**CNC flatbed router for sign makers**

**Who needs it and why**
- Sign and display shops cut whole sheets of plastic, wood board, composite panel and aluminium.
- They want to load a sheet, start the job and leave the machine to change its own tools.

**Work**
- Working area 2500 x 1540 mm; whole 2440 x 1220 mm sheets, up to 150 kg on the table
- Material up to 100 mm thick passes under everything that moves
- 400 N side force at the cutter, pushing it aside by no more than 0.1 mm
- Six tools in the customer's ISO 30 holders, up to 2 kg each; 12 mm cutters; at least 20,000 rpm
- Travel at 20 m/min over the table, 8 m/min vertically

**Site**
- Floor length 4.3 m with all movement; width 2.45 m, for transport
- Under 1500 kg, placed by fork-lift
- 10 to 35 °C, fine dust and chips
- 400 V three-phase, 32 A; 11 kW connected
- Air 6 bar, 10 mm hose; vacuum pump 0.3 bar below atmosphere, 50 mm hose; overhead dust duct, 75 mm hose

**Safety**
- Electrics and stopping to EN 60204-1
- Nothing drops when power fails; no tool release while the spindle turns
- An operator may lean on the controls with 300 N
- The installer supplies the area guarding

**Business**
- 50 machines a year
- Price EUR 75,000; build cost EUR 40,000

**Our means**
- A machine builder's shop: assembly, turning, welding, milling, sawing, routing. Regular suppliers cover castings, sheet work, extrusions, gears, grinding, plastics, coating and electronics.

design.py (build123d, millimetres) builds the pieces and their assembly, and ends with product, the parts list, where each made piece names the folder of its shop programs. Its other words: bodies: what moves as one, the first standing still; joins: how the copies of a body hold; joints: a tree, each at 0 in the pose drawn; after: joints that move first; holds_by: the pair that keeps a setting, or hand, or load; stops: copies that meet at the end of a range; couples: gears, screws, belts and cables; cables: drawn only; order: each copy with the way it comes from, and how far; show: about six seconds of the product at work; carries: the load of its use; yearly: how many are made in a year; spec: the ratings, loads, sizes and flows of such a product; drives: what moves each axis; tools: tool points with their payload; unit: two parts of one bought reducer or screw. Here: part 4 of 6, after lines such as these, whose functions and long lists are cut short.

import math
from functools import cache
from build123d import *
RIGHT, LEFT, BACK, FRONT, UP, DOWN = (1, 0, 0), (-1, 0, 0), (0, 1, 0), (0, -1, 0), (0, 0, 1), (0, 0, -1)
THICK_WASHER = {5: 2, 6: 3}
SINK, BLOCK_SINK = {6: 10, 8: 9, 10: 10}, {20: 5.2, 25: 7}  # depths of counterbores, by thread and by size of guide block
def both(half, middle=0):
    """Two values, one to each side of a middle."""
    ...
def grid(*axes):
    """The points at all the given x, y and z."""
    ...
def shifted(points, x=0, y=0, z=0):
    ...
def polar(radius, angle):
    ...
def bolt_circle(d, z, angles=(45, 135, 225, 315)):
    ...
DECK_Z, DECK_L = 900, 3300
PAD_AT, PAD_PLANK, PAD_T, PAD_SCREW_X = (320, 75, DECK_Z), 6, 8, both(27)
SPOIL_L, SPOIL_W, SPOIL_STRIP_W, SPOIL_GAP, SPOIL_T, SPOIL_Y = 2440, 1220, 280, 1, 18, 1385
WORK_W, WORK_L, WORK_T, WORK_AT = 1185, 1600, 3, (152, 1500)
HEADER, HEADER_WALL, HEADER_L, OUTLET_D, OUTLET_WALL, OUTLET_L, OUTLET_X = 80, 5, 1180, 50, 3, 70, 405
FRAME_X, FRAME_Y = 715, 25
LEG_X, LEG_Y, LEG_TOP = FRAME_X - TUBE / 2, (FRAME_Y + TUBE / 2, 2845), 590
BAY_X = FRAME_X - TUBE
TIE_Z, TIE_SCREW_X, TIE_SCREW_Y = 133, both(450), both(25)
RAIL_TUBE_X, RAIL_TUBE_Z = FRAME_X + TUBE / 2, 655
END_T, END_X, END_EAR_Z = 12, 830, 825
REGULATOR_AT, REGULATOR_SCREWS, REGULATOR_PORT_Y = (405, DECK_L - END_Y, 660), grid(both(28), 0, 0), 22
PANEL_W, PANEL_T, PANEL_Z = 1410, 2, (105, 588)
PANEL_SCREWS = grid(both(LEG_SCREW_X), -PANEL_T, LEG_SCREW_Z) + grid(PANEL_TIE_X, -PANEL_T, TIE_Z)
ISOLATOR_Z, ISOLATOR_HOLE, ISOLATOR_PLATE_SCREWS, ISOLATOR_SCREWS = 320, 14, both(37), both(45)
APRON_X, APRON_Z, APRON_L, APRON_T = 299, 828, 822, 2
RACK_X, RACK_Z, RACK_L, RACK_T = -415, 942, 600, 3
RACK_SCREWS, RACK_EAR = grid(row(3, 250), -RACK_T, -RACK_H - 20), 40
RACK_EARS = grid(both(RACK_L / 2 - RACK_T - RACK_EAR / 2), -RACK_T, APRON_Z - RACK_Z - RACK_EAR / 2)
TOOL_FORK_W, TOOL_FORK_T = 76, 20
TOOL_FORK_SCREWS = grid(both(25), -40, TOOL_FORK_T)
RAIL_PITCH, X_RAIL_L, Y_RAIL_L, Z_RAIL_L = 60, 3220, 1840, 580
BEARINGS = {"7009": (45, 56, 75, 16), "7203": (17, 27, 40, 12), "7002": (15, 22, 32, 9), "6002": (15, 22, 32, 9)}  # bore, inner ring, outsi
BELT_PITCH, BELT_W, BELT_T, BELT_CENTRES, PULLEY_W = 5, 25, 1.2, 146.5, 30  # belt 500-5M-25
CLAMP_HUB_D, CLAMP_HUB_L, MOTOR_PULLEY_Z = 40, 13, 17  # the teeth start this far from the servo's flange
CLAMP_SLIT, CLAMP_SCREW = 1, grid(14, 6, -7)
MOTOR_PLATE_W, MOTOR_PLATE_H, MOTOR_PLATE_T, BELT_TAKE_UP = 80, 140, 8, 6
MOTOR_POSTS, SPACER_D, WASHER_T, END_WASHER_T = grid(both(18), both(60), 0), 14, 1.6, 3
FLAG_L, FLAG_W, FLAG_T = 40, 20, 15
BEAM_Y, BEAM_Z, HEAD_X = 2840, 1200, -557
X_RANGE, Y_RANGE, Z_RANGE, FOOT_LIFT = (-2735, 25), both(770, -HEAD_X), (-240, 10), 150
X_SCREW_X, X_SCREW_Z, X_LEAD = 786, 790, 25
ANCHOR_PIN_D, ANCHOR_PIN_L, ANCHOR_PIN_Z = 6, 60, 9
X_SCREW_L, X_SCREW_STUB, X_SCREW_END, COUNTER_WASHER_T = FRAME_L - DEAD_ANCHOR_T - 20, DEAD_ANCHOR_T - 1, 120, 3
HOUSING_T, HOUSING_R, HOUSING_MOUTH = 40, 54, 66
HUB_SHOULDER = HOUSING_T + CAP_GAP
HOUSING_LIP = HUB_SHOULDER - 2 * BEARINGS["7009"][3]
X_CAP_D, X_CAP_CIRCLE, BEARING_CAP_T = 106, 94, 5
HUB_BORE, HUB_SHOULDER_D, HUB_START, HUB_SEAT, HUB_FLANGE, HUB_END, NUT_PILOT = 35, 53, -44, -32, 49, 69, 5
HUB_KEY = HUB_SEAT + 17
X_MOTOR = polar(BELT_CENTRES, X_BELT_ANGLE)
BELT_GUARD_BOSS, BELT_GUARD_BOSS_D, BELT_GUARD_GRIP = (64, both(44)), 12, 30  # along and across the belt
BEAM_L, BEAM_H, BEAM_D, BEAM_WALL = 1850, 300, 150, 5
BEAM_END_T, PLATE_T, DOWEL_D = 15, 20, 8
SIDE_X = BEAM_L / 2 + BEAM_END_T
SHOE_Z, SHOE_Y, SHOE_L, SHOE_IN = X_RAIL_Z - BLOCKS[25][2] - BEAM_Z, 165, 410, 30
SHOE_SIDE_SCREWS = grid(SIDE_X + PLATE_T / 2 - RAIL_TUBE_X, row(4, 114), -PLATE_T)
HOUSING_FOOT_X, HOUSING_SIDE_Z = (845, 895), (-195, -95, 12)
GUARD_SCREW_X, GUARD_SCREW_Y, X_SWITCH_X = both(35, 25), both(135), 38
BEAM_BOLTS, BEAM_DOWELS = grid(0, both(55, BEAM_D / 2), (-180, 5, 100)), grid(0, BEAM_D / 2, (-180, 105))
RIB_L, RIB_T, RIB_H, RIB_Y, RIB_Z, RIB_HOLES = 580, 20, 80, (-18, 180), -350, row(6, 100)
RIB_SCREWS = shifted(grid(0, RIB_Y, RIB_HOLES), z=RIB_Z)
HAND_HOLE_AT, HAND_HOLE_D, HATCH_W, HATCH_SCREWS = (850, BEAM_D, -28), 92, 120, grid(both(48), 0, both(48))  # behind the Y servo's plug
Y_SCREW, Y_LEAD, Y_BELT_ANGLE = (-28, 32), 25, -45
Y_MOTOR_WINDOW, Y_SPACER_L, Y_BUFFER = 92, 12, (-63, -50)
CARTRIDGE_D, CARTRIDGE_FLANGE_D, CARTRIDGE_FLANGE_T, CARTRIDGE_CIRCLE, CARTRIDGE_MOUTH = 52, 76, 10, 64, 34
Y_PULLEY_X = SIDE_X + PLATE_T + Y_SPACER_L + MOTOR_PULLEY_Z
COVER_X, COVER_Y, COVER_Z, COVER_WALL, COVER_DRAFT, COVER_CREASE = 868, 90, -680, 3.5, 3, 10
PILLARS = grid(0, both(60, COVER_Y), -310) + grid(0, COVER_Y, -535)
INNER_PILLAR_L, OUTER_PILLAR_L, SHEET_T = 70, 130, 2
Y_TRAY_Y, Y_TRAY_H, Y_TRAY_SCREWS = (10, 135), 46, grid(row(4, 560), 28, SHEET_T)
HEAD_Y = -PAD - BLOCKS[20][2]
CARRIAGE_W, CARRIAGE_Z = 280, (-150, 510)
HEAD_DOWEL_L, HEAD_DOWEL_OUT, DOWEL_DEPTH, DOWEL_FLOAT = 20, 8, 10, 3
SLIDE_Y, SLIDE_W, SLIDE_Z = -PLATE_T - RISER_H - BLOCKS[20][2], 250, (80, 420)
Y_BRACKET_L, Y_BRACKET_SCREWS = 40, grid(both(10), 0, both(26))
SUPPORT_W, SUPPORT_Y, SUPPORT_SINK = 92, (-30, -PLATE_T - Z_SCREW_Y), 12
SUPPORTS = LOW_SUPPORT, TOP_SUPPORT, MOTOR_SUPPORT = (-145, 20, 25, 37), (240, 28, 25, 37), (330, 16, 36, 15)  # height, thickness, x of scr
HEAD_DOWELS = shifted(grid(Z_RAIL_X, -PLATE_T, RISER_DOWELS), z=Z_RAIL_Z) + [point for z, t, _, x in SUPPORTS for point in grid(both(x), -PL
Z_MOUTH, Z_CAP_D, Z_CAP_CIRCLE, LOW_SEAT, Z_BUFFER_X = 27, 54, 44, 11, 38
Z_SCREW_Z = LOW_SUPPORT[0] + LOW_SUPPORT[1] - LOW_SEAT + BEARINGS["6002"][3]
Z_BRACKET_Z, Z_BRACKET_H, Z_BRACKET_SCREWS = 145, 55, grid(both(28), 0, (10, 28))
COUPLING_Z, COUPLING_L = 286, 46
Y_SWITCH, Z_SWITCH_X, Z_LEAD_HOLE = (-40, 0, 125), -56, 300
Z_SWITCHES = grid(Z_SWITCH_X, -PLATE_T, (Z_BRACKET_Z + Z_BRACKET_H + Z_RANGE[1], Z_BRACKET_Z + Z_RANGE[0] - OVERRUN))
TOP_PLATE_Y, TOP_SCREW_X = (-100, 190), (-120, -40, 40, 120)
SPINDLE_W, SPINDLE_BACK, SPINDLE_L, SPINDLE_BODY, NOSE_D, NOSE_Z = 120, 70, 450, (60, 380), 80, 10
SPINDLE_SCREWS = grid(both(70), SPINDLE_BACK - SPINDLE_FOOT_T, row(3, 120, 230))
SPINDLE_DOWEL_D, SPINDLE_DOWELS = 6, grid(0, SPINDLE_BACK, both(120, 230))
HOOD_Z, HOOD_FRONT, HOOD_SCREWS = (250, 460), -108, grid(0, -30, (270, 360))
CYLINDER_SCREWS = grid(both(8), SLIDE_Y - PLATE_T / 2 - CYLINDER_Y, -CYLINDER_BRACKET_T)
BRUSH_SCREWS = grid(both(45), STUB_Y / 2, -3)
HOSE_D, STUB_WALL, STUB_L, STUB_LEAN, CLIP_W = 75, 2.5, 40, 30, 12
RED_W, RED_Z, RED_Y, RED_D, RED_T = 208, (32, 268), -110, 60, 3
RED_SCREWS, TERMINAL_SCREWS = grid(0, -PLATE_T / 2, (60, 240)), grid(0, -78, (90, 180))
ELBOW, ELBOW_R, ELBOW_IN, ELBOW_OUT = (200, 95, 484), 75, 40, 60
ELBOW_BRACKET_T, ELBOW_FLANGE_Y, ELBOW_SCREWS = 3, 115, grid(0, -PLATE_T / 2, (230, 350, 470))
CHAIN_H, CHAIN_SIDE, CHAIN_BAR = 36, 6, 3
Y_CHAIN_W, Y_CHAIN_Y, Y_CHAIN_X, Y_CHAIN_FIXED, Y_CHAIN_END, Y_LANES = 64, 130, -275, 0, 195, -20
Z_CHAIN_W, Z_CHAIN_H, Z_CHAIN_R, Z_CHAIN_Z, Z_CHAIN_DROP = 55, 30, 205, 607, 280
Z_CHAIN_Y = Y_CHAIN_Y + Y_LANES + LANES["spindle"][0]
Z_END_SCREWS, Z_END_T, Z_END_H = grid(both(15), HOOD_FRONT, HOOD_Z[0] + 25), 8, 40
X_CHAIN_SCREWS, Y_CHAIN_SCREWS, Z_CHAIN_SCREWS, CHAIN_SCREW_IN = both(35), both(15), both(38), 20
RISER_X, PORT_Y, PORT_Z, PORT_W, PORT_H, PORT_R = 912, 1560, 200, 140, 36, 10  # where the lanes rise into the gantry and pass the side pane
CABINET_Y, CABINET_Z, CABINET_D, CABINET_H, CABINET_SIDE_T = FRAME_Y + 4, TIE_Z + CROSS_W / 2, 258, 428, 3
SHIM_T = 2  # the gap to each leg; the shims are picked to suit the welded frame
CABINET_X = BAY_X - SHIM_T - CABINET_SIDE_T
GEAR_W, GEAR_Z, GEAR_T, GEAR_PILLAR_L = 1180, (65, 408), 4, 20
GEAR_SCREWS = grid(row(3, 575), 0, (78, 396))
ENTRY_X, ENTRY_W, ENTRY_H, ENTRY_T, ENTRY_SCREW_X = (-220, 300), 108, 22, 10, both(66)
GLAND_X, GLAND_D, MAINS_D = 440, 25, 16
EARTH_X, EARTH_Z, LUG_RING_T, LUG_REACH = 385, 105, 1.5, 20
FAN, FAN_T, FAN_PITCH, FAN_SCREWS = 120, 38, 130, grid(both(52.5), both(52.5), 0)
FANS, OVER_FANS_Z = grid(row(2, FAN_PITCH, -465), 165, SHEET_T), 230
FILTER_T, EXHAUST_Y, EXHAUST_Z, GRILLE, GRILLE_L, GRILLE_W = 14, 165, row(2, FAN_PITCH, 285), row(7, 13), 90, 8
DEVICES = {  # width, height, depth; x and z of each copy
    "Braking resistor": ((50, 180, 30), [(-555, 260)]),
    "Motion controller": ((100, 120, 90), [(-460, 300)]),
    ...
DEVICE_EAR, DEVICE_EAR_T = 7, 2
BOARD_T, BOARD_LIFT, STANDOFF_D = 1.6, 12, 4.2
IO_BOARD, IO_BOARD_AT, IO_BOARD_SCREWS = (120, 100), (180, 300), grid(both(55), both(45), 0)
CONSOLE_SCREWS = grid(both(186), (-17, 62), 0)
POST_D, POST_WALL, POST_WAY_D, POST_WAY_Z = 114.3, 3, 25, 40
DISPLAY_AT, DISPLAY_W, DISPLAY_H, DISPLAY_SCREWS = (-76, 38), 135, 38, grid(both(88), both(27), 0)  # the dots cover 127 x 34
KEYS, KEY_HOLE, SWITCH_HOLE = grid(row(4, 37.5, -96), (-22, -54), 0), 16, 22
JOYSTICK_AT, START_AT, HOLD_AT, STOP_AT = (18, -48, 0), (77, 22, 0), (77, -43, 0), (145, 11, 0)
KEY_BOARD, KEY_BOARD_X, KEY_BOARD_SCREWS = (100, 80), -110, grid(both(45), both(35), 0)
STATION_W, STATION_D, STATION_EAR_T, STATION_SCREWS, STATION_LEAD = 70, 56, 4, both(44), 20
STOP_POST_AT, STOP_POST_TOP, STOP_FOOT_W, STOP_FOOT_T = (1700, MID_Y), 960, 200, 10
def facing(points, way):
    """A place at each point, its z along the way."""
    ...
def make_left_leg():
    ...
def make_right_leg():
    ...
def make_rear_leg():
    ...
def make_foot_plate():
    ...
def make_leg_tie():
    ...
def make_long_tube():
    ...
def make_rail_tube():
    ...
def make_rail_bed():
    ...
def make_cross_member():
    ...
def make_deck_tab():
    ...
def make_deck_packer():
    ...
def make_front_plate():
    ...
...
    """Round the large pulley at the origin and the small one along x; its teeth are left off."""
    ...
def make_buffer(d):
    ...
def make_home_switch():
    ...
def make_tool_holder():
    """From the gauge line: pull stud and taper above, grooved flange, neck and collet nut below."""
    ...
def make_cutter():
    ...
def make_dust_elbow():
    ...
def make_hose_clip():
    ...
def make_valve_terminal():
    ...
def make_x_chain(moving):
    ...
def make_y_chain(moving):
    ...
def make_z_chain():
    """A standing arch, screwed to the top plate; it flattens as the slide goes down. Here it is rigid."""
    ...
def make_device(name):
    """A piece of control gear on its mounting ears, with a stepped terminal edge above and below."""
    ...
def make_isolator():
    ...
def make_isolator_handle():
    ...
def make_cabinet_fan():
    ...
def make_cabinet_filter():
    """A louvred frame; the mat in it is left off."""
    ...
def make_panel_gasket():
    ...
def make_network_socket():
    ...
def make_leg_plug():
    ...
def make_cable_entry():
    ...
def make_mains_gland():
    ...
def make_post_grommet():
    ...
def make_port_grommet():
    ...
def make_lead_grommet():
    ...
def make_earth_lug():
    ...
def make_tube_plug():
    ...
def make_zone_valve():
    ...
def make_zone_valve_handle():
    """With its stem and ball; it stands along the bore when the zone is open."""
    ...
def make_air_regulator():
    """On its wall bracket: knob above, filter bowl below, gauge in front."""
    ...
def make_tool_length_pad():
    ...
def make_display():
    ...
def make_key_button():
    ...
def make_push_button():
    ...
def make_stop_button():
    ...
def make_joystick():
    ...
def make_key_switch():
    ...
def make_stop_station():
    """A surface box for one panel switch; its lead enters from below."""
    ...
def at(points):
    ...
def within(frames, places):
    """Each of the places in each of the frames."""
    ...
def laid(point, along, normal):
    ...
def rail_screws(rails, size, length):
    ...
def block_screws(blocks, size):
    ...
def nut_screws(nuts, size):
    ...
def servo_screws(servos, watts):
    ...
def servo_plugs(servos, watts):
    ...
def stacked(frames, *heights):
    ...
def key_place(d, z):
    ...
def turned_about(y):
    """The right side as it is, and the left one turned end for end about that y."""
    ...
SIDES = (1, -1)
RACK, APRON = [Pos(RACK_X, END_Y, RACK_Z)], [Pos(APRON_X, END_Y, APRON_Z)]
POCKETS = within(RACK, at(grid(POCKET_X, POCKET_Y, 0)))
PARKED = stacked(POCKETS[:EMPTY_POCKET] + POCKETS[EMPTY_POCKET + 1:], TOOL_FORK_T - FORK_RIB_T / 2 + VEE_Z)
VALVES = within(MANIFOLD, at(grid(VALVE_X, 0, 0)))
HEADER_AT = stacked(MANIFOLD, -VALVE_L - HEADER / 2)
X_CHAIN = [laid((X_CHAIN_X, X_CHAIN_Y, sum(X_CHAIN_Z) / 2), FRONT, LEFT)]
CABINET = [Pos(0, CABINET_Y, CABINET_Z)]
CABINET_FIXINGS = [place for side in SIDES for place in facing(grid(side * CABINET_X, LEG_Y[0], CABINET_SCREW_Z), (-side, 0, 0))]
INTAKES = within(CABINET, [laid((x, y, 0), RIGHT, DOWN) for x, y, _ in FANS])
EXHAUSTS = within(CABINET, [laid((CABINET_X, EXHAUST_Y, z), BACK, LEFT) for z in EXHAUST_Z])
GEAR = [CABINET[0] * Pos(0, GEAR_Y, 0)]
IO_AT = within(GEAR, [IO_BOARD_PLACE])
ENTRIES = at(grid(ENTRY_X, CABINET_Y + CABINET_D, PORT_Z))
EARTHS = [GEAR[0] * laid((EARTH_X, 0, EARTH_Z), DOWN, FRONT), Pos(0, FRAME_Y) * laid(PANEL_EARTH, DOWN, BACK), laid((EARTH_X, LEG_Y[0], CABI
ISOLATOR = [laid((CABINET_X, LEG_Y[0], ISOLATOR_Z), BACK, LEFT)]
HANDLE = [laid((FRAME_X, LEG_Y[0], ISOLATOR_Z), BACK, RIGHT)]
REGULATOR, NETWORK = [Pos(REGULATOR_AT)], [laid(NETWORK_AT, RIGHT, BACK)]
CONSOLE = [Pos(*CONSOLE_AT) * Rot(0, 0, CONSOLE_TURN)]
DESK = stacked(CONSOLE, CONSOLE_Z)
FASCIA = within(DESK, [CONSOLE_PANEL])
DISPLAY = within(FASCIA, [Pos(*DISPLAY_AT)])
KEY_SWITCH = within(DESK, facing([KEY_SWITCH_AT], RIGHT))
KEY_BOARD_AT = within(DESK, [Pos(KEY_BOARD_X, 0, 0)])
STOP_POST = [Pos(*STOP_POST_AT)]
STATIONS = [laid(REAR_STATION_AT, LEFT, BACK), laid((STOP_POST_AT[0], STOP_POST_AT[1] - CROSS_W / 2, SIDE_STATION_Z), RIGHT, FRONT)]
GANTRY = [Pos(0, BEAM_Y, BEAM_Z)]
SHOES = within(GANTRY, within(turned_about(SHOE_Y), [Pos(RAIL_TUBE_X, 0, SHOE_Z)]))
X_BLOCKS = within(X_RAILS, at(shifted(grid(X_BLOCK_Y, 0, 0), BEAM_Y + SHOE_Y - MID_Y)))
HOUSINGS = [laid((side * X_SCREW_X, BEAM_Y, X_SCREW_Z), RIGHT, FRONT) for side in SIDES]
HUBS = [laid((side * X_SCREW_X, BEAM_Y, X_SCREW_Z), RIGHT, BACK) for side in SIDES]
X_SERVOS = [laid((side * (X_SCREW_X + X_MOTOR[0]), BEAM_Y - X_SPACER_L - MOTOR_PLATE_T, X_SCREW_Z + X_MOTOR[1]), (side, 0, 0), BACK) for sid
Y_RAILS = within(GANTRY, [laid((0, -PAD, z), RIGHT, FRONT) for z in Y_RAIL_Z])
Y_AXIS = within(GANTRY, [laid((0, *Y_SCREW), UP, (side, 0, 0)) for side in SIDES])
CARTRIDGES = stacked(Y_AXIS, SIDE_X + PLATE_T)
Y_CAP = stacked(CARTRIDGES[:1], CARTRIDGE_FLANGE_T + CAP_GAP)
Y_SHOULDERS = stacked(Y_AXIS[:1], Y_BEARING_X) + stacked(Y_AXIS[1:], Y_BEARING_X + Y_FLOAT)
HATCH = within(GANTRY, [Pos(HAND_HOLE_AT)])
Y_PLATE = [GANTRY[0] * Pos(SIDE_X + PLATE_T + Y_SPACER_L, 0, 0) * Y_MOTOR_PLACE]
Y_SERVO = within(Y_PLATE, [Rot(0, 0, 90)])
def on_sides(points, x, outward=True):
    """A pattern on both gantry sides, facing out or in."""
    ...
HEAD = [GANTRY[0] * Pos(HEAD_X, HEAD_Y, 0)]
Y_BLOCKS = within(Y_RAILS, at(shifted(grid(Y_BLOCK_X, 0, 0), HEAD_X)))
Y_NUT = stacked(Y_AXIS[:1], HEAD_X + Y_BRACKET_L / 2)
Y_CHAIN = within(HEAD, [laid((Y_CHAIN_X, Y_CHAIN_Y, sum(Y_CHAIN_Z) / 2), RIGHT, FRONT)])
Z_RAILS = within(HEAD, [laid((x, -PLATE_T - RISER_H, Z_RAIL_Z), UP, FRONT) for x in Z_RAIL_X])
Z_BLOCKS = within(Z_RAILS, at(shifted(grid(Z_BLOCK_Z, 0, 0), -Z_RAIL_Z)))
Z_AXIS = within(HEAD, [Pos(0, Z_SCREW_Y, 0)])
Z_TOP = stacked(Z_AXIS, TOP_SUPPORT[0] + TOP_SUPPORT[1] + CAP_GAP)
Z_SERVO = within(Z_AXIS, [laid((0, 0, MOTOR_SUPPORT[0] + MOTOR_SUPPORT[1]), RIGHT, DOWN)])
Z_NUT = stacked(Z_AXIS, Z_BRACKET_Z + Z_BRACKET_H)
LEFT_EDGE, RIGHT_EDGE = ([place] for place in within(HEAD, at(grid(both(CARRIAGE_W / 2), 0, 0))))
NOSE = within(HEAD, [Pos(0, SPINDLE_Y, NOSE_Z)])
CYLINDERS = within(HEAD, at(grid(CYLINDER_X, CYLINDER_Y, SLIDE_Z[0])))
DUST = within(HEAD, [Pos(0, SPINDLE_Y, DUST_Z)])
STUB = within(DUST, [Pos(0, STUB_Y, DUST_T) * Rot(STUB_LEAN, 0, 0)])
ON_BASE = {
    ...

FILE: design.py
    "Zone valve": VALVES,
    "Vacuum header": HEADER_AT,
    "Header cap": within(HEADER_AT, [laid((side * HEADER_L / 2, 0, 0), UP, (side, 0, 0)) for side in SIDES]),
    "Vacuum outlet": within(HEADER_AT, facing(grid(OUTLET_X, 0, HEADER_WALL - HEADER / 2), DOWN)),
    "Spoilboard": [Pos(SPOIL_STRIP_W / 2, SPOIL_Y, DECK_Z)],
    "Spoilboard strip": [Pos(-SPOIL_W / 2, SPOIL_Y, DECK_Z)],
    "Sign blank": [Pos(*WORK_AT, DECK_Z + SPOIL_T)],
    "Tool length pad": [Pos(PAD_AT)],
    "Pad screw": at(shifted(grid(PAD_SCREW_X, 0, PAD_T / 2), *PAD_AT)),
    "Front panel": [Pos(0, FRAME_Y, 0)],
    "Panel gasket": [Pos(0, FRAME_Y, CABINET_Z + CABINET_H / 2)],
    "Front panel screw": facing(shifted(PANEL_SCREWS, y=FRAME_Y), FRONT),
    "Apron": APRON,
    "Apron floor": APRON,
    "Apron cheek": within(APRON, at(grid(both((APRON_L - APRON_T) / 2), 0, 0))),
    "Tool rack": RACK,
    "Rack cheek": within(RACK, at(grid(both((RACK_L - RACK_T) / 2), 0, 0))),
    "Rack ear": within(RACK, at(RACK_EARS)),
    "Rack screw": within(RACK, facing(RACK_SCREWS + RACK_EARS, FRONT)),
    "Tool fork": POCKETS,
    "Tool fork washer": within(POCKETS, at(TOOL_FORK_SCREWS)),
    "Tool fork screw": within(POCKETS, at(shifted(TOOL_FORK_SCREWS, z=1))),
    "Tool fork nut": within(POCKETS, facing(shifted(TOOL_FORK_SCREWS, z=-TOOL_FORK_T - RACK_T), DOWN)),
    "Parked holder": PARKED,
    "Parked cutter": PARKED,
    "Cabinet shell": CABINET,
    "Cabinet side": within(CABINET, [Pos(-CABINET_X - CABINET_SIDE_T, 0)]),
    "Vented cabinet side": within(CABINET, [Pos(CABINET_X, 0)]),
    "Cabinet shim": within(CABINET, at(grid((BAY_X - SHIM_T, -BAY_X), 0, 0))),
    "Cabinet floor screw": at(shifted(grid(TIE_SCREW_X, TIE_SCREW_Y, CABINET_Z + SHEET_T), y=LEG_Y[0])),
    "Cabinet side washer": CABINET_FIXINGS,
    "Cabinet side screw": stacked(CABINET_FIXINGS, THICK_WASHER[5]),
    "Clinch nut": within(CABINET, facing(shifted(GEAR_SCREWS, y=CABINET_D), BACK)),
    "Gear plate pillar": within(CABINET, facing(shifted(GEAR_SCREWS, y=CABINET_D - SHEET_T), FRONT)),
    "Gear plate": GEAR,
    "Gear plate screw": within(GEAR, facing(GEAR_SCREWS, FRONT)),
    **{name: within(GEAR, [Pos(x, 0, z) for x, z in places]) for name, (_, places) in DEVICES.items()},
    "Device screw": within(GEAR, facing(shifted(DEVICE_SCREWS, y=-DEVICE_EAR_T), FRONT)),
    "IO standoff": within(IO_AT, at(IO_BOARD_SCREWS)),
    "IO board": stacked(IO_AT, BOARD_LIFT),
    "IO board screw": within(IO_AT, at(shifted(IO_BOARD_SCREWS, z=BOARD_LIFT + BOARD_T))),
    "Cabinet fan": within(CABINET, at(FANS)),
    "Cabinet filter": INTAKES + EXHAUSTS,
    "Filter screw": within(EXHAUSTS, at(shifted(FAN_SCREWS, z=FILTER_T))),
    "Fan nut": within(INTAKES, at(shifted(FAN_SCREWS, z=FILTER_T))),
    "Fan screw": within(within(CABINET, at(FANS)), at(shifted(FAN_SCREWS, z=FAN_T))),
    "Cable entry": ENTRIES,
    "Cable entry nut": within(ENTRIES, facing(grid(ENTRY_SCREW_X, -SHEET_T, 0), FRONT)),
    "Cable entry screw": within(ENTRIES, facing(grid(ENTRY_SCREW_X, ENTRY_T, 0), BACK)),
    "Mains gland": facing(grid(GLAND_X, CABINET_Y + CABINET_D, PORT_Z), BACK),
    "Gland nut": facing(grid(GLAND_X, CABINET_Y + CABINET_D - SHEET_T, PORT_Z), FRONT),
    "Earth lug": EARTHS,
    "Earth stud": stacked(EARTHS[:1], -GEAR_T) + stacked(EARTHS[1:2], -PANEL_T),
    "Earth nut": stacked(EARTHS[:2], LUG_RING_T),
    "Earth screw": stacked(EARTHS[2:], LUG_RING_T),
    "Isolator": ISOLATOR,
    "Isolator screw": within(ISOLATOR, at(grid(0, ISOLATOR_SCREWS, DEVICE_EAR_T))),
    "Isolator handle": HANDLE,
    "Handle screw": within(HANDLE, at(grid(0, ISOLATOR_PLATE_SCREWS, 6))),
    "Air regulator": REGULATOR,
    "Regulator screw": within(REGULATOR, facing(shifted(REGULATOR_SCREWS, y=2), BACK)),
    "Network socket": NETWORK,
    "Network socket nut": within(NETWORK, facing(grid(0, 0, -END_T), DOWN)),
}
ON_CONSOLE = {
    "Console stand": CONSOLE,
    "Console post": CONSOLE,
    "Post grommet": within(CONSOLE, facing(grid(0, POST_D / 2, POST_WAY_Z), BACK)),
    "Console plate": DESK,
    "Console tray": DESK,
    "Console cover": DESK,
    "Console nut": within(FASCIA, facing(shifted(CONSOLE_SCREWS, z=-2 * SHEET_T), DOWN)),
    "Console screw": within(FASCIA, at(CONSOLE_SCREWS)),
    "Key board standoff": within(KEY_BOARD_AT, at(KEY_BOARD_SCREWS)),
    "Key board": stacked(KEY_BOARD_AT, BOARD_LIFT),
    "Key board screw": within(KEY_BOARD_AT, at(shifted(KEY_BOARD_SCREWS, z=BOARD_LIFT + BOARD_T))),
    "Display": DISPLAY,
    "Display standoff": within(DISPLAY, facing(DISPLAY_SCREWS, DOWN)),
    "Display screw": within(DISPLAY, facing(shifted(DISPLAY_SCREWS, z=-BOARD_LIFT - BOARD_T), DOWN)),
    "Key button": within(FASCIA, at(KEYS)),
    "Key button nut": within(FASCIA, facing(shifted(KEYS, z=-SHEET_T), DOWN)),
    "Joystick": within(FASCIA, [Pos(JOYSTICK_AT)]),
    "Start button": within(FASCIA, [Pos(START_AT)]),
    "Hold button": within(FASCIA, [Pos(HOLD_AT)]),
    "Stop collar": within(FASCIA, [Pos(STOP_AT)]),
    "Emergency stop button": within(FASCIA, at(shifted([STOP_AT], z=1))),
    "Switch nut": within(FASCIA, facing(shifted([JOYSTICK_AT, START_AT, HOLD_AT, STOP_AT], z=-SHEET_T), DOWN)),
    "Key switch": KEY_SWITCH,
    "Key switch nut": within(KEY_SWITCH, facing(grid(0, 0, -SHEET_T), DOWN)),
    "Stop foot": STOP_POST,
    "Stop post": STOP_POST,
    "Post plug": [Pos(*STOP_POST_AT, STOP_POST_TOP) * Rot(0, 0, 90)],
    "Stop station": STATIONS,
    "Station screw": within(STATIONS, at(grid(0, STATION_SCREWS, STATION_EAR_T))),
    "Station button": stacked(STATIONS, STATION_D),
}
ON_GANTRY = {
    "X block": X_BLOCKS,
    "X block screw": block_screws(X_BLOCKS, 25),
    "Gantry shoe": SHOES,
    "Shoe screw": within(SHOES, facing(shifted(SHOE_SIDE_SCREWS, z=SINK[8]), DOWN)),
    "X home switch": within(SHOES, [Pos(X_SWITCH_X, 0, 0)]),
    "Right gantry side": within(GANTRY, [Pos(SIDE_X, 0, 0)]),
    "Left gantry side": within(GANTRY, [Pos(-SIDE_X, 0, 0)]),
    "Gantry rib": within(GANTRY, [laid((side * (SIDE_X + PLATE_T), y, RIB_Z), UP, (side, 0, 0)) for side in SIDES for y in RIB_Y]),
    "Rib screw": on_sides(RIB_SCREWS, SIDE_X + PLATE_T + RIB_H - SINK[8]),
    "Right nut housing": HOUSINGS[:1],
    "Left nut housing": HOUSINGS[1:],
    "Housing foot screw": within(GANTRY, facing([(side * x, HOUSING_T / 2, SHOE_Z - PLATE_T + SINK[8]) for side in SIDES for x in HOUSING_FOOT_X], DOWN)),
    "Housing bolt": on_sides(shifted(grid(0, HOUSING_T / 2, HOUSING_SIDE_Z), z=X_SCREW_Z - BEAM_Z), SIDE_X + PLATE_T - SINK[10]),
    "X bearing outer": stacked(HUBS, HOUSING_LIP, HOUSING_LIP + BEARINGS["7009"][3]),
    "X bearing cap": stacked(HUBS, HUB_SHOULDER),
    "X cap screw": within(HUBS, at(bolt_circle(X_CAP_CIRCLE, HUB_SHOULDER + BEARING_CAP_T))),
    "X servo": X_SERVOS,
    "X servo screw": servo_screws(X_SERVOS, 750),
    "X servo plug": servo_plugs(X_SERVOS, 750),
    "Motor plate": X_SERVOS + Y_PLATE,
    "X motor spacer": within(X_SERVOS, at(shifted(MOTOR_POSTS, z=MOTOR_PLATE_T))),
    "X motor washer": within(X_SERVOS, facing(MOTOR_POSTS, DOWN)),
    "X motor bolt": within(X_SERVOS, facing(shifted(MOTOR_POSTS, z=-WASHER_T), DOWN)),
    "X belt": [laid((side * X_SCREW_X, BEAM_Y + HUB_SEAT, X_SCREW_Z), (side * X_MOTOR[0], 0, X_MOTOR[1]), BACK) for side in SIDES],
    "Right belt guard": HOUSINGS[:1],
    "Left belt guard": HOUSINGS[1:],
    "Belt guard screw": [housing * Pos(side * x, y, BELT_GUARD_GRIP) for side, housing in zip(SIDES, HOUSINGS) for x, y, _ in BELT_GUARD_SCREWS],
    "Beam": within(GANTRY, [Pos(0, BEAM_D / 2, 0)]),
    "Beam pad": Y_RAILS,
    "Beam end": within(GANTRY, within(turned_about(BEAM_D / 2), [Pos(BEAM_L / 2, -BEAM_D / 2)])),
    "Beam hatch": HATCH,
    "Hatch screw": within(HATCH, facing(shifted(HATCH_SCREWS, y=SHEET_T), BACK)),
    "Y flag": within(GANTRY, [laid((HEAD_X + Y_SWITCH[0] + end + lead, 0, Y_SWITCH[2]), RIGHT, FRONT) for end, lead in zip(Y_RANGE, both(FLAG_L / 2))]),
    "Beam bolt": on_sides(BEAM_BOLTS, SIDE_X + PLATE_T - SINK[10]),
    "Beam dowel": on_sides(BEAM_DOWELS, BEAM_L / 2),
    "Y rail": Y_RAILS,
    "Y rail screw": rail_screws(Y_RAILS, 20, Y_RAIL_L),
    "Y buffer": on_sides(grid(0, *Y_BUFFER), SIDE_X, False),
    "Y cartridge": CARTRIDGES,
    "Y bearing outer": stacked(Y_SHOULDERS, 0, BEARINGS["7203"][3]),
    "Y bearing cap": Y_CAP,
    "Y cap screw": within(stacked(Y_CAP, BEARING_CAP_T) + stacked(CARTRIDGES[1:], CARTRIDGE_FLANGE_T), at(bolt_circle(CARTRIDGE_CIRCLE, 0))),
    "Y servo": Y_SERVO,
    "Y servo screw": servo_screws(Y_SERVO, 750),
    "Y servo plug": servo_plugs(Y_SERVO, 750),
    "Y motor spacer": within(Y_PLATE, facing(MOTOR_POSTS, DOWN)),
    "Y motor washer": within(Y_PLATE, at(shifted(MOTOR_POSTS, z=MOTOR_PLATE_T))),
    "Y motor bolt": within(Y_PLATE, at(shifted(MOTOR_POSTS, z=MOTOR_PLATE_T + WASHER_T))),
    "Y belt": within(GANTRY, [laid((Y_PULLEY_X, *Y_SCREW), (0, *polar(1, Y_BELT_ANGLE)), RIGHT)]),
    "Y chain tray": stacked(GANTRY, BEAM_H / 2),
    "Y tray screw": within(stacked(GANTRY, BEAM_H / 2), at(Y_TRAY_SCREWS)),
    "Y chain run": Y_CHAIN,
    "Y chain screw": within(GANTRY, at(shifted(grid(Y_CHAIN_FIXED - CHAIN_SCREW_IN, Y_CHAIN_SCREWS, BEAM_H / 2 + SHEET_T + CHAIN_BAR), y=HEAD_Y + Y_CHAIN_Y))),
    "X chain loop": X_CHAIN,
    "Block guard": within(GANTRY, within(turned_about(COVER_Y), [Pos(RAIL_TUBE_X, 0, SHOE_Z - PLATE_T - SHEET_T)])),
    "Guard screw": within(SHOES[:1], facing(grid(GUARD_SCREW_X, GUARD_SCREW_Y[0], -PLATE_T - SHEET_T), DOWN)) + within(SHOES[1:], facing(grid(GUARD_SCREW_X, GUARD_SCREW_Y, -PLATE_T - SHEET_T), DOWN)),
    "X loop screw": within(SHOES[:1], facing(grid(GUARD_SCREW_X, GUARD_SCREW_Y[1], -PLATE_T - SHEET_T - CHAIN_BAR), DOWN)),
    "Right inner cover": within(GANTRY, [Pos(COVER_X, COVER_Y, COVER_Z)]),
    "Left inner cover": within(GANTRY, [Pos(-COVER_X, COVER_Y, COVER_Z)]),
    "Inner pillar": on_sides(PILLARS, SIDE_X - INNER_PILLAR_L),
    "Inner cover screw": on_sides(PILLARS, COVER_X, False),
    "Outer pillar": on_sides(PILLARS, SIDE_X + PLATE_T),
    "Gantry cover": within(GANTRY, within(turned_about(COVER_Y), [laid((COVER_X, 0, COVER_Z), BACK, RIGHT)])),
    "Gantry cover washer": on_sides(PILLARS, SIDE_X + PLATE_T + OUTER_PILLAR_L + COVER_WALL),
    "Gantry cover screw": on_sides(PILLARS, SIDE_X + PLATE_T + OUTER_PILLAR_L + COVER_WALL + WASHER_T),
}
ON_CARRIAGE = {
    "Y block": Y_BLOCKS,
    "Y block screw": block_screws(Y_BLOCKS, 20),
    "Carriage plate": HEAD,
    "Y nut bracket": stacked(Y_AXIS[:1], HEAD_X),
    "Y bracket screw": within(HEAD, facing(shifted(Y_BRACKET_SCREWS, 0, SINK[6] - PLATE_T, Y_SCREW[1]), FRONT)),
    "Y ball nut": Y_NUT,
    "Y nut screw": nut_screws(Y_NUT, 25),
    "Y home switch": within(HEAD, [laid(Y_SWITCH, RIGHT, BACK)]),
    "Z home switch": within(HEAD, [laid(point, UP, FRONT) for point in Z_SWITCHES]),
    "Head dowel": within(HEAD, facing(shifted(HEAD_DOWELS, y=HEAD_DOWEL_L - HEAD_DOWEL_OUT), FRONT)),
    "Z riser": Z_RAILS,
    "Z rail": Z_RAILS,
    "Z rail screw": rail_screws(Z_RAILS, 20, Z_RAIL_L),
    "Z lower support": stacked(Z_AXIS, LOW_SUPPORT[0]),
    "Z upper support": stacked(Z_AXIS, TOP_SUPPORT[0]),
    "Z motor bracket": stacked(Z_AXIS, MOTOR_SUPPORT[0]),
    "Z support screw": within(Z_AXIS, facing([point for z, t, x, _ in SUPPORTS for point in grid(both(x), SUPPORT_Y[0] + SUPPORT_SINK, z + t / 2)], FRONT)),
    "Z buffer": within(Z_AXIS, facing(grid(Z_BUFFER_X, 0, LOW_SUPPORT[0] + LOW_SUPPORT[1]), UP) + facing(grid(Z_BUFFER_X, 0, TOP_SUPPORT[0]), DOWN)),
    "Z bearing outer": stacked(Z_TOP, -2 * BEARINGS["7002"][3], -BEARINGS["7002"][3]),
    "Z tail bearing outer": stacked(Z_AXIS, Z_SCREW_Z - BEARINGS["6002"][3]),
    "Z bearing cap": Z_TOP,
    "Z cap screw": within(Z_TOP, at(bolt_circle(Z_CAP_CIRCLE, BEARING_CAP_T))),
    "Z servo": Z_SERVO,
    "Z servo screw": servo_screws(Z_SERVO, 400),
    "Z servo plug": servo_plugs(Z_SERVO, 400),
    "Top plate": stacked(HEAD, CARRIAGE_Z[1]),
    "Top plate screw": within(HEAD, at(grid(TOP_SCREW_X, -PLATE_T / 2, CARRIAGE_Z[1] + PLATE_T - SINK[8]))),
    "Y chain loop": Y_CHAIN,
    "Y loop screw": within(HEAD, facing(shifted(grid(Y_CHAIN_X + Y_CHAIN_END - CHAIN_SCREW_IN, Y_CHAIN_SCREWS, CARRIAGE_Z[1] - CHAIN_BAR), y=Y_CHAIN_Y), DOWN)),
    "Z chain": within(HEAD, [laid((0, Z_CHAIN_Y - Z_CHAIN_R, Z_CHAIN_Z), DOWN, LEFT)]),
    "Z chain screw": within(HEAD, at(grid(Z_CHAIN_SCREWS, Z_CHAIN_Y, CARRIAGE_Z[1] + PLATE_T + CHAIN_BAR))),
    "Valve cover": LEFT_EDGE,
    "Valve cover screw": within(LEFT_EDGE, facing(shifted(RED_SCREWS, -RED_T), LEFT)),
    "Valve terminal": within(LEFT_EDGE, [Pos(-RED_T, 0, 0)]),
    "Valve terminal screw": within(LEFT_EDGE, facing(TERMINAL_SCREWS, RIGHT)),
    "Elbow bracket": RIGHT_EDGE,
    "Elbow bracket screw": within(RIGHT_EDGE, facing(shifted(ELBOW_SCREWS, ELBOW_BRACKET_T), RIGHT)),
    "Dust elbow": within(HEAD, [Pos(ELBOW)]),
    "Elbow hose clip": within([HEAD[0] * Pos(ELBOW)], [laid((0, 0, 0), RIGHT, FRONT), Pos(0, ELBOW_IN + ELBOW_R, ELBOW_R + ELBOW_OUT)]),
}

ON_SLIDE = {
    "Z block": Z_BLOCKS,
    "Z block screw": block_screws(Z_BLOCKS, 20),
    "Z plate": within(HEAD, [Pos(0, SLIDE_Y, 0)]),
    "Z nut bracket": stacked(Z_AXIS, Z_BRACKET_Z),
    "Z bracket screw": within(HEAD, facing(shifted(Z_BRACKET_SCREWS, 0, SLIDE_Y - PLATE_T + SINK[6], Z_BRACKET_Z), FRONT)),
    "Z ball nut": Z_NUT,
    "Z nut screw": nut_screws(Z_NUT, 20),
    "Spindle": NOSE,
    "Spindle dowel": within(NOSE, facing(shifted(SPINDLE_DOWELS, y=HEAD_DOWEL_L - HEAD_DOWEL_OUT), FRONT)),
    "Spindle screw": within(NOSE, facing(SPINDLE_SCREWS, FRONT)),
    "Spindle hood": NOSE,
    "Z chain end": NOSE,
    "Z chain end screw": within(NOSE, facing(Z_END_SCREWS, FRONT)),
    "Hood screw": within(NOSE, [place for side in SIDES for place in facing(shifted(HOOD_SCREWS, side * (SPINDLE_W / 2 + SHEET_T)), (side, 0, 0))]),
    "Cylinder bracket": CYLINDERS,
    "Cylinder bracket screw": within(CYLINDERS, facing(CYLINDER_SCREWS, DOWN)),
    "Cylinder": CYLINDERS,
}
ON_FOOT = {"Dust foot": DUST, "Dust brush": DUST, "Brush screw": within(DUST, facing(BRUSH_SCREWS, DOWN)),
           "Hose stub": STUB, "Foot hose clip": stacked(STUB, STUB_L), "Cylinder rod": CYLINDERS}
ON_SHAFT = {"Spindle shaft": NOSE, "Tool holder": NOSE, "Cutter": NOSE}
ON_X_NUTS = {
    "Nut hub": HUBS,
    "X ball nut": stacked(HUBS, HUB_END),
    "X nut screw": nut_screws(stacked(HUBS, HUB_END), 32),
    "X bearing inner": ON_GANTRY["X bearing outer"],
    "X nut pulley": stacked(HUBS, HUB_SEAT),
    "X pulley key": within(HUBS, [key_place(45, HUB_KEY)]),
    "X locknut": within(HUBS, facing(grid(0, 0, HUB_SEAT), DOWN)),
}
X_PINIONS, Y_PINION = stacked(X_SERVOS, MOTOR_PULLEY_Z), stacked(Y_SERVO, MOTOR_PULLEY_Z)
ON_X_ROTORS = {"X rotor": X_SERVOS, "X motor pulley": X_PINIONS, "X clamp screw": within(X_PINIONS, facing(CLAMP_SCREW, BACK))}
ON_Y_SCREW = {
    "Y ball screw": Y_AXIS[:1],
    "Y bearing inner": ON_GANTRY["Y bearing outer"],
    "Y locknut": stacked(Y_SHOULDERS, 2 * BEARINGS["7203"][3]),
    "Y screw pulley": stacked(Y_AXIS[:1], Y_PULLEY_X),
    "Y pulley washer": stacked(Y_AXIS[:1], Y_PULLEY_X + PULLEY_W),
    "Y pulley screw": stacked(Y_AXIS[:1], Y_PULLEY_X + PULLEY_W + END_WASHER_T),
    "Y pulley key": within(Y_AXIS[:1], [key_place(14, Y_PULLEY_X + PULLEY_W / 2)]),
}
ON_Y_ROTOR = {"Y rotor": Y_SERVO, "Y motor pulley": Y_PINION, "Y clamp screw": within(Y_PINION, facing(CLAMP_SCREW, BACK))}
ON_Z_SCREW = {
    "Z ball screw": stacked(Z_AXIS, Z_SCREW_Z),
    "Z bearing inner": ON_CARRIAGE["Z bearing outer"],
    "Z tail bearing inner": ON_CARRIAGE["Z tail bearing outer"],
    "Z locknut": Z_TOP,
    "Z coupling": stacked(Z_AXIS, COUPLING_Z),
    "Z rotor": Z_SERVO,
}
PLACES = {"Zone valve handle": VALVES} | ON_BASE | ON_CONSOLE | ON_GANTRY | ON_CARRIAGE | ON_SLIDE | ON_FOOT | ON_SHAFT | ON_X_NUTS | ON_X_ROTORS | ON_Y_SCREW | ON_Y_ROTOR | ON_Z_SCREW

# The machine shakes as it cuts. Screws in metal are set with medium-strength thread lock, which also seals those that break into a plank;
# screws through plastics have a dry nylon patch, and the earth lugs have serrated washers.
SCREWS = {
    "ISO4017 M12x30": ["Levelling screw"],
    "ISO4762 M3x6": ["IO board screw", "Key board screw", "Display screw"],
    "ISO4762 M4x8": ["Device screw"],
    "ISO4762 M4x12": ["Isolator screw", "Handle screw", "Z cap screw"],
    "ISO4762 M4x16": ["Cable entry screw"],
    "ISO4762 M4x20": ["Filter screw"],
    "ISO4762 M4x40": ["Belt guard screw"],
    "ISO4762 M4x60": ["Fan screw"],
    "ISO4762 M5x16": ["X cap screw", "Y rail screw", "Y pulley screw", "Z servo screw", "X clamp screw", "Y clamp screw"],
    "ISO4762 M5x20": ["Y block screw", "Z block screw"],
    "ISO4762 M5x25": ["Y cap screw"],
    "ISO4762 M5x30": ["Cylinder bracket screw", "Tool fork screw"],
    "ISO4762 M5x60": ["Z rail screw"],
    "ISO4762 M6x16": ["X servo screw", "Y servo screw"],
    "ISO4762 M6x20": ["Plank screw", "X block screw", "Y bracket screw", "Z bracket screw", "Y nut screw", "Z nut screw"],
    "ISO4762 M6x25": ["X rail screw"],
    "ISO4762 M6x40": ["Y motor bolt"],
    "ISO4762 M6x45": ["Manifold screw"],
    "ISO4762 M6x65": ["X motor bolt", "Z support screw"],
    "ISO4762 M8x25": ["Shoe screw", "Housing foot screw", "X nut screw", "Top plate screw", "Spindle screw"],
    "ISO4762 M8x55": ["Tension anchor screw"],
    "ISO4762 M8x90": ["Rib screw"],
    "ISO4762 M10x25": ["Housing bolt", "Beam bolt"],
    "ISO7380 M4x10": ["Console screw", "X chain screw", "Y chain screw", "Brush screw", "Pad screw", "Station screw"],
    "ISO7380 M5x8": ["Z chain end screw"],
    "ISO7380 M5x12": ["Valve cover screw", "Valve terminal screw", "Elbow bracket screw", "Hood screw", "Earth screw", "Front panel screw",
                      "Cabinet floor screw", "Cabinet side screw", "Regulator screw", "Y tray screw", "Hatch screw"],
    "ISO7380 M5x20": ["Deck cap screw"],
    "ISO7380 M6x12": ["Rack screw", "Gear plate screw", "Guard screw", "Inner cover screw", "Gantry cover screw", "Y loop screw", "Z chain screw"],
    "ISO7380 M6x16": ["Strip screw", "Tray screw"],
    "ISO7380 M6x20": ["X loop screw"],
    "ISO7380 M8x25": ["Dead anchor screw"],
}
SCREW_SIZE = {name: size for size, names in SCREWS.items() for name in names}


def copies(name, piece):
    return [place * piece for place in PLACES[name]]


def screws(name):
    return copies(name, make_screw(SCREW_SIZE[name]))


if __name__ == "__main__":
    assembly = Compound(children=[
        *copies("Long tube", make_long_tube()),  # Long tube
        *copies("Left leg", make_left_leg()),  # Left leg
        *copies("Right leg", make_right_leg()),  # Right leg
        *copies("Leg plug", make_leg_plug()),  # Leg plug
        *copies("Rear leg", make_rear_leg()),  # Rear leg
        *copies("Foot plate", make_foot_plate()),  # Foot plate
        *screws("Levelling screw"),  # Levelling screw
        *copies("Levelling nut", make_nut(12, 18, 6)),  # Levelling nut
        *copies("Leg tie", make_leg_tie()),  # Leg tie
        *copies("Rail tube", make_rail_tube()),  # Rail tube
        *copies("Rail bed", make_rail_bed()),  # Rail bed
        *copies("Cross member", make_cross_member()),  # Cross member
        *copies("Tube plug", make_tube_plug()),  # Tube plug
        *copies("Deck tab", make_deck_tab()),  # Deck tab
        *copies("Deck packer", make_deck_packer()),  # Deck packer
        *copies("Front plate", make_front_plate()),  # Front plate
        *copies("Rear plate", make_rear_plate()),  # Rear plate
        *copies("Side panel", make_side_panel()),  # Side panel
        *copies("Port panel", make_port_panel()),  # Port panel
        *copies("Port grommet", make_port_grommet()),  # Port grommet
        *copies("Fork channel", make_fork_channel()),  # Fork channel
        *copies("Tray arm", make_tray_arm()),  # Tray arm
        *copies("X chain tray", make_x_chain_tray()),  # X chain tray
        *copies("Tray nut", make_clinch_nut(6)),  # Tray nut
        *screws("Tray screw"),  # Tray screw
        *copies("Stop lug", make_stop_lug()),  # Stop lug
        *copies("X buffer", make_buffer(25)),  # X buffer
        *copies("X flag", make_switch_flag()),  # X flag
        *copies("X rail", make_rail(25, X_RAIL_L)),  # X rail
        *screws("X rail screw"),  # X rail screw
        *copies("X ball screw", make_x_ball_screw()),  # X ball screw
        *copies("Dead anchor", make_dead_anchor()),  # Dead anchor
        *copies("Anchor pin", make_dowel(ANCHOR_PIN_D, ANCHOR_PIN_L)),  # Anchor pin
        *screws("Dead anchor screw"),  # Dead anchor screw
        *copies("Tension anchor", make_tension_anchor()),  # Tension anchor
        *screws("Tension anchor screw"),  # Tension anchor screw
        *copies("Tension sleeve", make_tension_sleeve()),  # Tension sleeve
        *copies("X counter washer", make_ring(21, 37, COUNTER_WASHER_T)),  # X counter washer
        *copies("X counter nut", make_nut(20, 30, 10)),  # X counter nut
        *copies("X chain run", make_x_chain(False)),  # X chain run
        *copies("X chain nut", make_clinch_nut(4)),  # X chain nut
        *screws("X chain screw"),  # X chain screw
        *copies("Deck plank", make_deck_plank()),  # Deck plank
        *copies("Left plank", make_left_plank()),  # Left plank
        *copies("Right plank", make_right_plank()),  # Right plank
        *copies("Pad plank", make_pad_plank()),  # Pad plank
        *screws("Plank screw"),  # Plank screw
        *copies("Side strip", make_side_strip()),  # Side strip
        *screws("Strip screw"),  # Strip screw
        *copies("Deck gasket", make_deck_gasket()),  # Deck gasket
        *copies("Deck cap", make_deck_cap()),  # Deck cap
        *screws("Deck cap screw"),  # Deck cap screw
        *copies("Lead grommet", make_lead_grommet()),  # Lead grommet
        *copies("Manifold lid", make_manifold_lid()),  # Manifold lid
        *copies("Vacuum manifold", make_vacuum_manifold()),  # Vacuum manifold
        *copies("Manifold seal", make_manifold_seal()),  # Manifold seal
        *copies("Manifold washer", make_ring(6.4, 17, THICK_WASHER[6])),  # Manifold washer
        *screws("Manifold screw"),  # Manifold screw
        *copies("Zone valve", make_zone_valve()),  # Zone valve
        *copies("Zone valve handle", make_zone_valve_handle()),  # Zone valve handle
        *copies("Vacuum header", make_vacuum_header()),  # Vacuum header
        *copies("Header cap", make_header_cap()),  # Header cap
        *copies("Vacuum outlet", make_vacuum_outlet()),  # Vacuum outlet
        *copies("Spoilboard", make_spoilboard()),  # Spoilboard
        *copies("Spoilboard strip", make_spoilboard_strip()),  # Spoilboard strip
        *copies("Sign blank", make_sign_blank()),  # Sign blank
        *copies("Tool length pad", make_tool_length_pad()),  # Tool length pad
        *screws("Pad screw"),  # Pad screw
        *copies("Front panel", make_front_panel()),  # Front panel
        *copies("Panel gasket", make_panel_gasket()),  # Panel gasket
        *screws("Front panel screw"),  # Front panel screw
        *copies("Apron", make_apron()),  # Apron
        *copies("Apron floor", make_apron_floor()),  # Apron floor
        *copies("Apron cheek", make_apron_cheek()),  # Apron cheek
        *copies("Tool rack", make_tool_rack()),  # Tool rack
        *copies("Rack cheek", make_rack_cheek()),  # Rack cheek
        *copies("Rack ear", make_rack_ear()),  # Rack ear
        *screws("Rack screw"),  # Rack screw
        *copies("Tool fork", make_tool_fork()),  # Tool fork
        *copies("Tool fork washer", make_ring(5.3, 10, 1)),  # Tool fork washer
        *screws("Tool fork screw"),  # Tool fork screw
        *copies("Tool fork nut", make_nut(5, 8, 4.7)),  # Tool fork nut
        *copies("Parked holder", make_tool_holder()),  # Parked holder
        *copies("Parked cutter", make_cutter()),  # Parked cutter
        *copies("Cabinet shell", make_cabinet_shell()),  # Cabinet shell
        *copies("Cabinet side", make_cabinet_side()),  # Cabinet side
        *copies("Vented cabinet side", make_vented_cabinet_side()),  # Vented cabinet side
        *copies("Cabinet shim", make_cabinet_shim()),  # Cabinet shim
        *screws("Cabinet floor screw"),  # Cabinet floor screw
        *copies("Cabinet side washer", make_ring(5.3, 15, THICK_WASHER[5])),  # Cabinet side washer
        *screws("Cabinet side screw"),  # Cabinet side screw
        *copies("Clinch nut", make_clinch_nut(6)),  # Clinch nut
        *copies("Gear plate pillar", make_pillar(GEAR_PILLAR_L, 8)),  # Gear plate pillar
        *copies("Gear plate", make_gear_plate()),  # Gear plate
        *screws("Gear plate screw"),  # Gear plate screw
        *copies("Braking resistor", make_device("Braking resistor")),  # Braking resistor
        *copies("Motion controller", make_device("Motion controller")),  # Motion controller
        *copies("Servo drive", make_device("Servo drive")),  # Servo drive
        *copies("Spindle inverter", make_device("Spindle inverter")),  # Spindle inverter
        *copies("Power supply", make_device("Power supply")),  # Power supply
        *copies("Safety relay", make_device("Safety relay")),  # Safety relay
        *copies("Standstill monitor", make_device("Standstill monitor")),  # Standstill monitor
        *copies("Contactor", make_device("Contactor")),  # Contactor
        *copies("Circuit breaker", make_device("Circuit breaker")),  # Circuit breaker
        *copies("Line filter", make_device("Line filter")),  # Line filter
        *copies("Terminal row", make_device("Terminal row")),  # Terminal row
        *screws("Device screw"),  # Device screw
        *copies("IO standoff", make_ring(3, STANDOFF_D, BOARD_LIFT)),  # IO standoff
        *copies("IO board", make_io_board()),  # IO board
        *screws("IO board screw"),  # IO board screw
        *copies("Cabinet fan", make_cabinet_fan()),  # Cabinet fan
        *copies("Cabinet filter", make_cabinet_filter()),  # Cabinet filter
        *screws("Filter screw"),  # Filter screw
        *copies("Fan nut", make_nut(4, 7, 3.2)),  # Fan nut
        *screws("Fan screw"),  # Fan screw
        *copies("Cable entry", make_cable_entry()),  # Cable entry
        *copies("Cable entry nut", make_clinch_nut(4)),  # Cable entry nut
        *screws("Cable entry screw"),  # Cable entry screw
        *copies("Mains gland", make_mains_gland()),  # Mains gland
        *copies("Gland nut", make_nut(GLAND_D, 32, 6)),  # Gland nut
        *copies("Earth lug", make_earth_lug()),  # Earth lug
        *copies("Earth stud", make_earth_stud()),  # Earth stud
        *copies("Earth nut", make_nut(5, 8, 4.7)),  # Earth nut
        *screws("Earth screw"),  # Earth screw
        *copies("Isolator", make_isolator()),  # Isolator
        *screws("Isolator screw"),  # Isolator screw
        *copies("Isolator handle", make_isolator_handle()),  # Isolator handle
        *screws("Handle screw"),  # Handle screw
        *copies("Air regulator", make_air_regulator()),  # Air regulator
        *screws("Regulator screw"),  # Regulator screw
        *copies("Network socket", make_network_socket()),  # Network socket
        *copies("Network socket nut", make_nut(SWITCH_HOLE, 27, 5)),  # Network socket nut
        *copies("Console stand", make_console_stand()),  # Console stand
        *copies("Console post", make_console_post()),  # Console post
        *copies("Post grommet", make_post_grommet()),  # Post grommet
        *copies("Console plate", make_console_plate()),  # Console plate
        *copies("Console tray", make_console_tray()),  # Console tray
        *copies("Console cover", make_console_cover()),  # Console cover
        *copies("Console nut", make_clinch_nut(4)),  # Console nut
        *screws("Console screw"),  # Console screw
        *copies("Key board standoff", make_ring(3, STANDOFF_D, BOARD_LIFT)),  # Key board standoff
        *copies("Key board", make_key_board()),  # Key board
        *screws("Key board screw"),  # Key board screw
        *copies("Display", make_display()),  # Display
        *copies("Display standoff", make_ring(3, STANDOFF_D, BOARD_LIFT)),  # Display standoff
        *screws("Display screw"),  # Display screw
        *copies("Key button", make_key_button()),  # Key button
        *copies("Key button nut", make_nut(KEY_HOLE, 19, 3)),  # Key button nut
        *copies("Joystick", make_joystick()),  # Joystick
        *copies("Start button", make_push_button()),  # Start button
        *copies("Hold button", make_push_button()),  # Hold button
        *copies("Stop collar", make_ring(SWITCH_HOLE + 0.3, 60, 1)),  # Stop collar
        *copies("Emergency stop button", make_stop_button()),  # Emergency stop button
        *copies("Switch nut", make_nut(SWITCH_HOLE, 27, 5)),  # Switch nut
        *copies("Key switch", make_key_switch()),  # Key switch
        *copies("Key switch nut", make_nut(KEY_HOLE, 19, 3)),  # Key switch nut
        *copies("Stop foot", make_stop_foot()),  # Stop foot
        *copies("Stop post", make_stop_post()),  # Stop post
        *copies("Post plug", make_tube_plug()),  # Post plug
        *copies("Stop station", make_stop_station()),  # Stop station
        *screws("Station screw"),  # Station screw
        *copies("Station button", make_stop_button()),  # Station button
        *copies("X block", make_block(25)),  # X block
        *screws("X block screw"),  # X block screw
        *copies("Gantry shoe", make_gantry_shoe()),  # Gantry shoe
        *screws("Shoe screw"),  # Shoe screw
        *copies("X home switch", make_home_switch()),  # X home switch
        *copies("Right gantry side", make_right_gantry_side()),  # Right gantry side
        *copies("Left gantry side", make_left_gantry_side()),  # Left gantry side
        *copies("Gantry rib", make_gantry_rib()),  # Gantry rib
        *screws("Rib screw"),  # Rib screw
        *copies("Right nut housing", make_right_nut_housing()),  # Right nut housing
        *copies("Left nut housing", make_left_nut_housing()),  # Left nut housing
        *screws("Housing foot screw"),  # Housing foot screw
        *screws("Housing bolt"),  # Housing bolt
        *copies("X bearing outer", make_outer_ring("7009")),  # X bearing outer
        *copies("X bearing cap", make_x_bearing_cap()),  # X bearing cap
        *screws("X cap screw"),  # X cap screw
        *copies("X servo", make_servo(750)),  # X servo
        *screws("X servo screw"),  # X servo screw
        *copies("X servo plug", make_servo_plug()),  # X servo plug
        *copies("Motor plate", make_motor_plate()),  # Motor plate
        *copies("X motor spacer", make_x_motor_spacer()),  # X motor spacer
        *copies("X motor washer", make_ring(6.4, 12, WASHER_T)),  # X motor washer
        *screws("X motor bolt"),  # X motor bolt
        *copies("X belt", make_belt()),  # X belt
        *copies("Right belt guard", make_right_belt_guard()),  # Right belt guard
        *copies("Left belt guard", make_left_belt_guard()),  # Left belt guard
        *screws("Belt guard screw"),  # Belt guard screw
        *copies("Beam", make_beam()),  # Beam
        *copies("Beam pad", make_beam_pad()),  # Beam pad
        *copies("Beam end", make_beam_end()),  # Beam end
        *copies("Beam hatch", make_beam_hatch()),  # Beam hatch
        *screws("Hatch screw"),  # Hatch screw
        *copies("Y flag", make_switch_flag()),  # Y flag
        *screws("Beam bolt"),  # Beam bolt
        *copies("Beam dowel", make_dowel(DOWEL_D, 30)),  # Beam dowel
        *copies("Y rail", make_rail(20, Y_RAIL_L)),  # Y rail
        *screws("Y rail screw"),  # Y rail screw
        *copies("Y buffer", make_buffer(25)),  # Y buffer
        *copies("Y cartridge", make_y_cartridge()),  # Y cartridge
        *copies("Y bearing outer", make_outer_ring("7203")),  # Y bearing outer
        *copies("Y bearing cap", make_y_bearing_cap()),  # Y bearing cap
        *screws("Y cap screw"),  # Y cap screw
        *copies("Y servo", make_servo(750)),  # Y servo
        *screws("Y servo screw"),  # Y servo screw
        *copies("Y servo plug", make_servo_plug()),  # Y servo plug
        *copies("Y motor spacer", make_y_motor_spacer()),  # Y motor spacer
        *copies("Y motor washer", make_ring(6.4, 12, WASHER_T)),  # Y motor washer
        *screws("Y motor bolt"),  # Y motor bolt
        *copies("Y belt", make_belt()),  # Y belt
        *copies("Y chain tray", make_y_chain_tray()),  # Y chain tray
        *screws("Y tray screw"),  # Y tray screw
        *copies("Y chain run", make_y_chain(False)),  # Y chain run
        *screws("Y chain screw"),  # Y chain screw
        *copies("X chain loop", make_x_chain(True)),  # X chain loop
        *copies("Block guard", make_block_guard()),  # Block guard
        *screws("Guard screw"),  # Guard screw
        *screws("X loop screw"),  # X loop screw
        *copies("Right inner cover", make_right_inner_cover()),  # Right inner cover
        *copies("Left inner cover", make_left_inner_cover()),  # Left inner cover
        *copies("Inner pillar", make_pillar(INNER_PILLAR_L)),  # Inner pillar
        *screws("Inner cover screw"),  # Inner cover screw
        *copies("Outer pillar", make_pillar(OUTER_PILLAR_L, 30)),  # Outer pillar
        *copies("Gantry cover", make_gantry_cover()),  # Gantry cover
        *copies("Gantry cover washer", make_ring(6.4, 18, WASHER_T)),  # Gantry cover washer
        *screws("Gantry cover screw"),  # Gantry cover screw
        *copies("Y block", make_block(20)),  # Y block
        *screws("Y block screw"),  # Y block screw
        *copies("Carriage plate", make_carriage_plate()),  # Carriage plate
        *copies("Y nut bracket", make_y_nut_bracket()),  # Y nut bracket
        *screws("Y bracket screw"),  # Y bracket screw
        *copies("Y ball nut", make_ball_nut(25)),  # Y ball nut
        *screws("Y nut screw"),  # Y nut screw
        *copies("Y home switch", make_home_switch()),  # Y home switch
        *copies("Z home switch", make_home_switch()),  # Z home switch
        *copies("Head dowel", make_dowel(DOWEL_D, HEAD_DOWEL_L)),  # Head dowel
        *copies("Z riser", make_z_riser()),  # Z riser
        *copies("Z rail", make_rail(20, Z_RAIL_L)),  # Z rail
        *screws("Z rail screw"),  # Z rail screw
        *copies("Z lower support", make_z_lower_support()),  # Z lower support
        *copies("Z upper support", make_z_upper_support()),  # Z upper support
        *copies("Z motor bracket", make_z_motor_bracket()),  # Z motor bracket
        *screws("Z support screw"),  # Z support screw
        *copies("Z buffer", make_buffer(16)),  # Z buffer
        *copies("Z bearing outer", make_outer_ring("7002")),  # Z bearing outer
        *copies("Z tail bearing outer", make_outer_ring("6002")),  # Z tail bearing outer
        *copies("Z bearing cap", make_z_bearing_cap()),  # Z bearing cap
        *screws("Z cap screw"),  # Z cap screw
        *copies("Z servo", make_servo(400)),  # Z servo
        *screws("Z servo screw"),  # Z servo screw
        *copies("Z servo plug", make_servo_plug()),  # Z servo plug
        *copies("Top plate", make_top_plate()),  # Top plate
        *screws("Top plate screw"),  # Top plate screw
        *copies("Y chain loop", make_y_chain(True)),  # Y chain loop
        *screws("Y loop screw"),  # Y loop screw
        *copies("Z chain", make_z_chain()),  # Z chain
        *screws("Z chain screw"),  # Z chain screw
        *copies("Valve cover", make_valve_cover()),  # Valve cover
        *screws("Valve cover screw"),  # Valve cover screw
        *copies("Valve terminal", make_valve_terminal()),  # Valve terminal
        *screws("Valve terminal screw"),  # Valve terminal screw
        *copies("Elbow bracket", make_elbow_bracket()),  # Elbow bracket
        *screws("Elbow bracket screw"),  # Elbow bracket screw
        *copies("Dust elbow", make_dust_elbow()),  # Dust elbow
        *copies("Elbow hose clip", make_hose_clip()),  # Elbow hose clip
        *copies("Z block", make_block(20)),  # Z block
        *screws("Z block screw"),  # Z block screw
        *copies("Z plate", make_z_plate()),  # Z plate
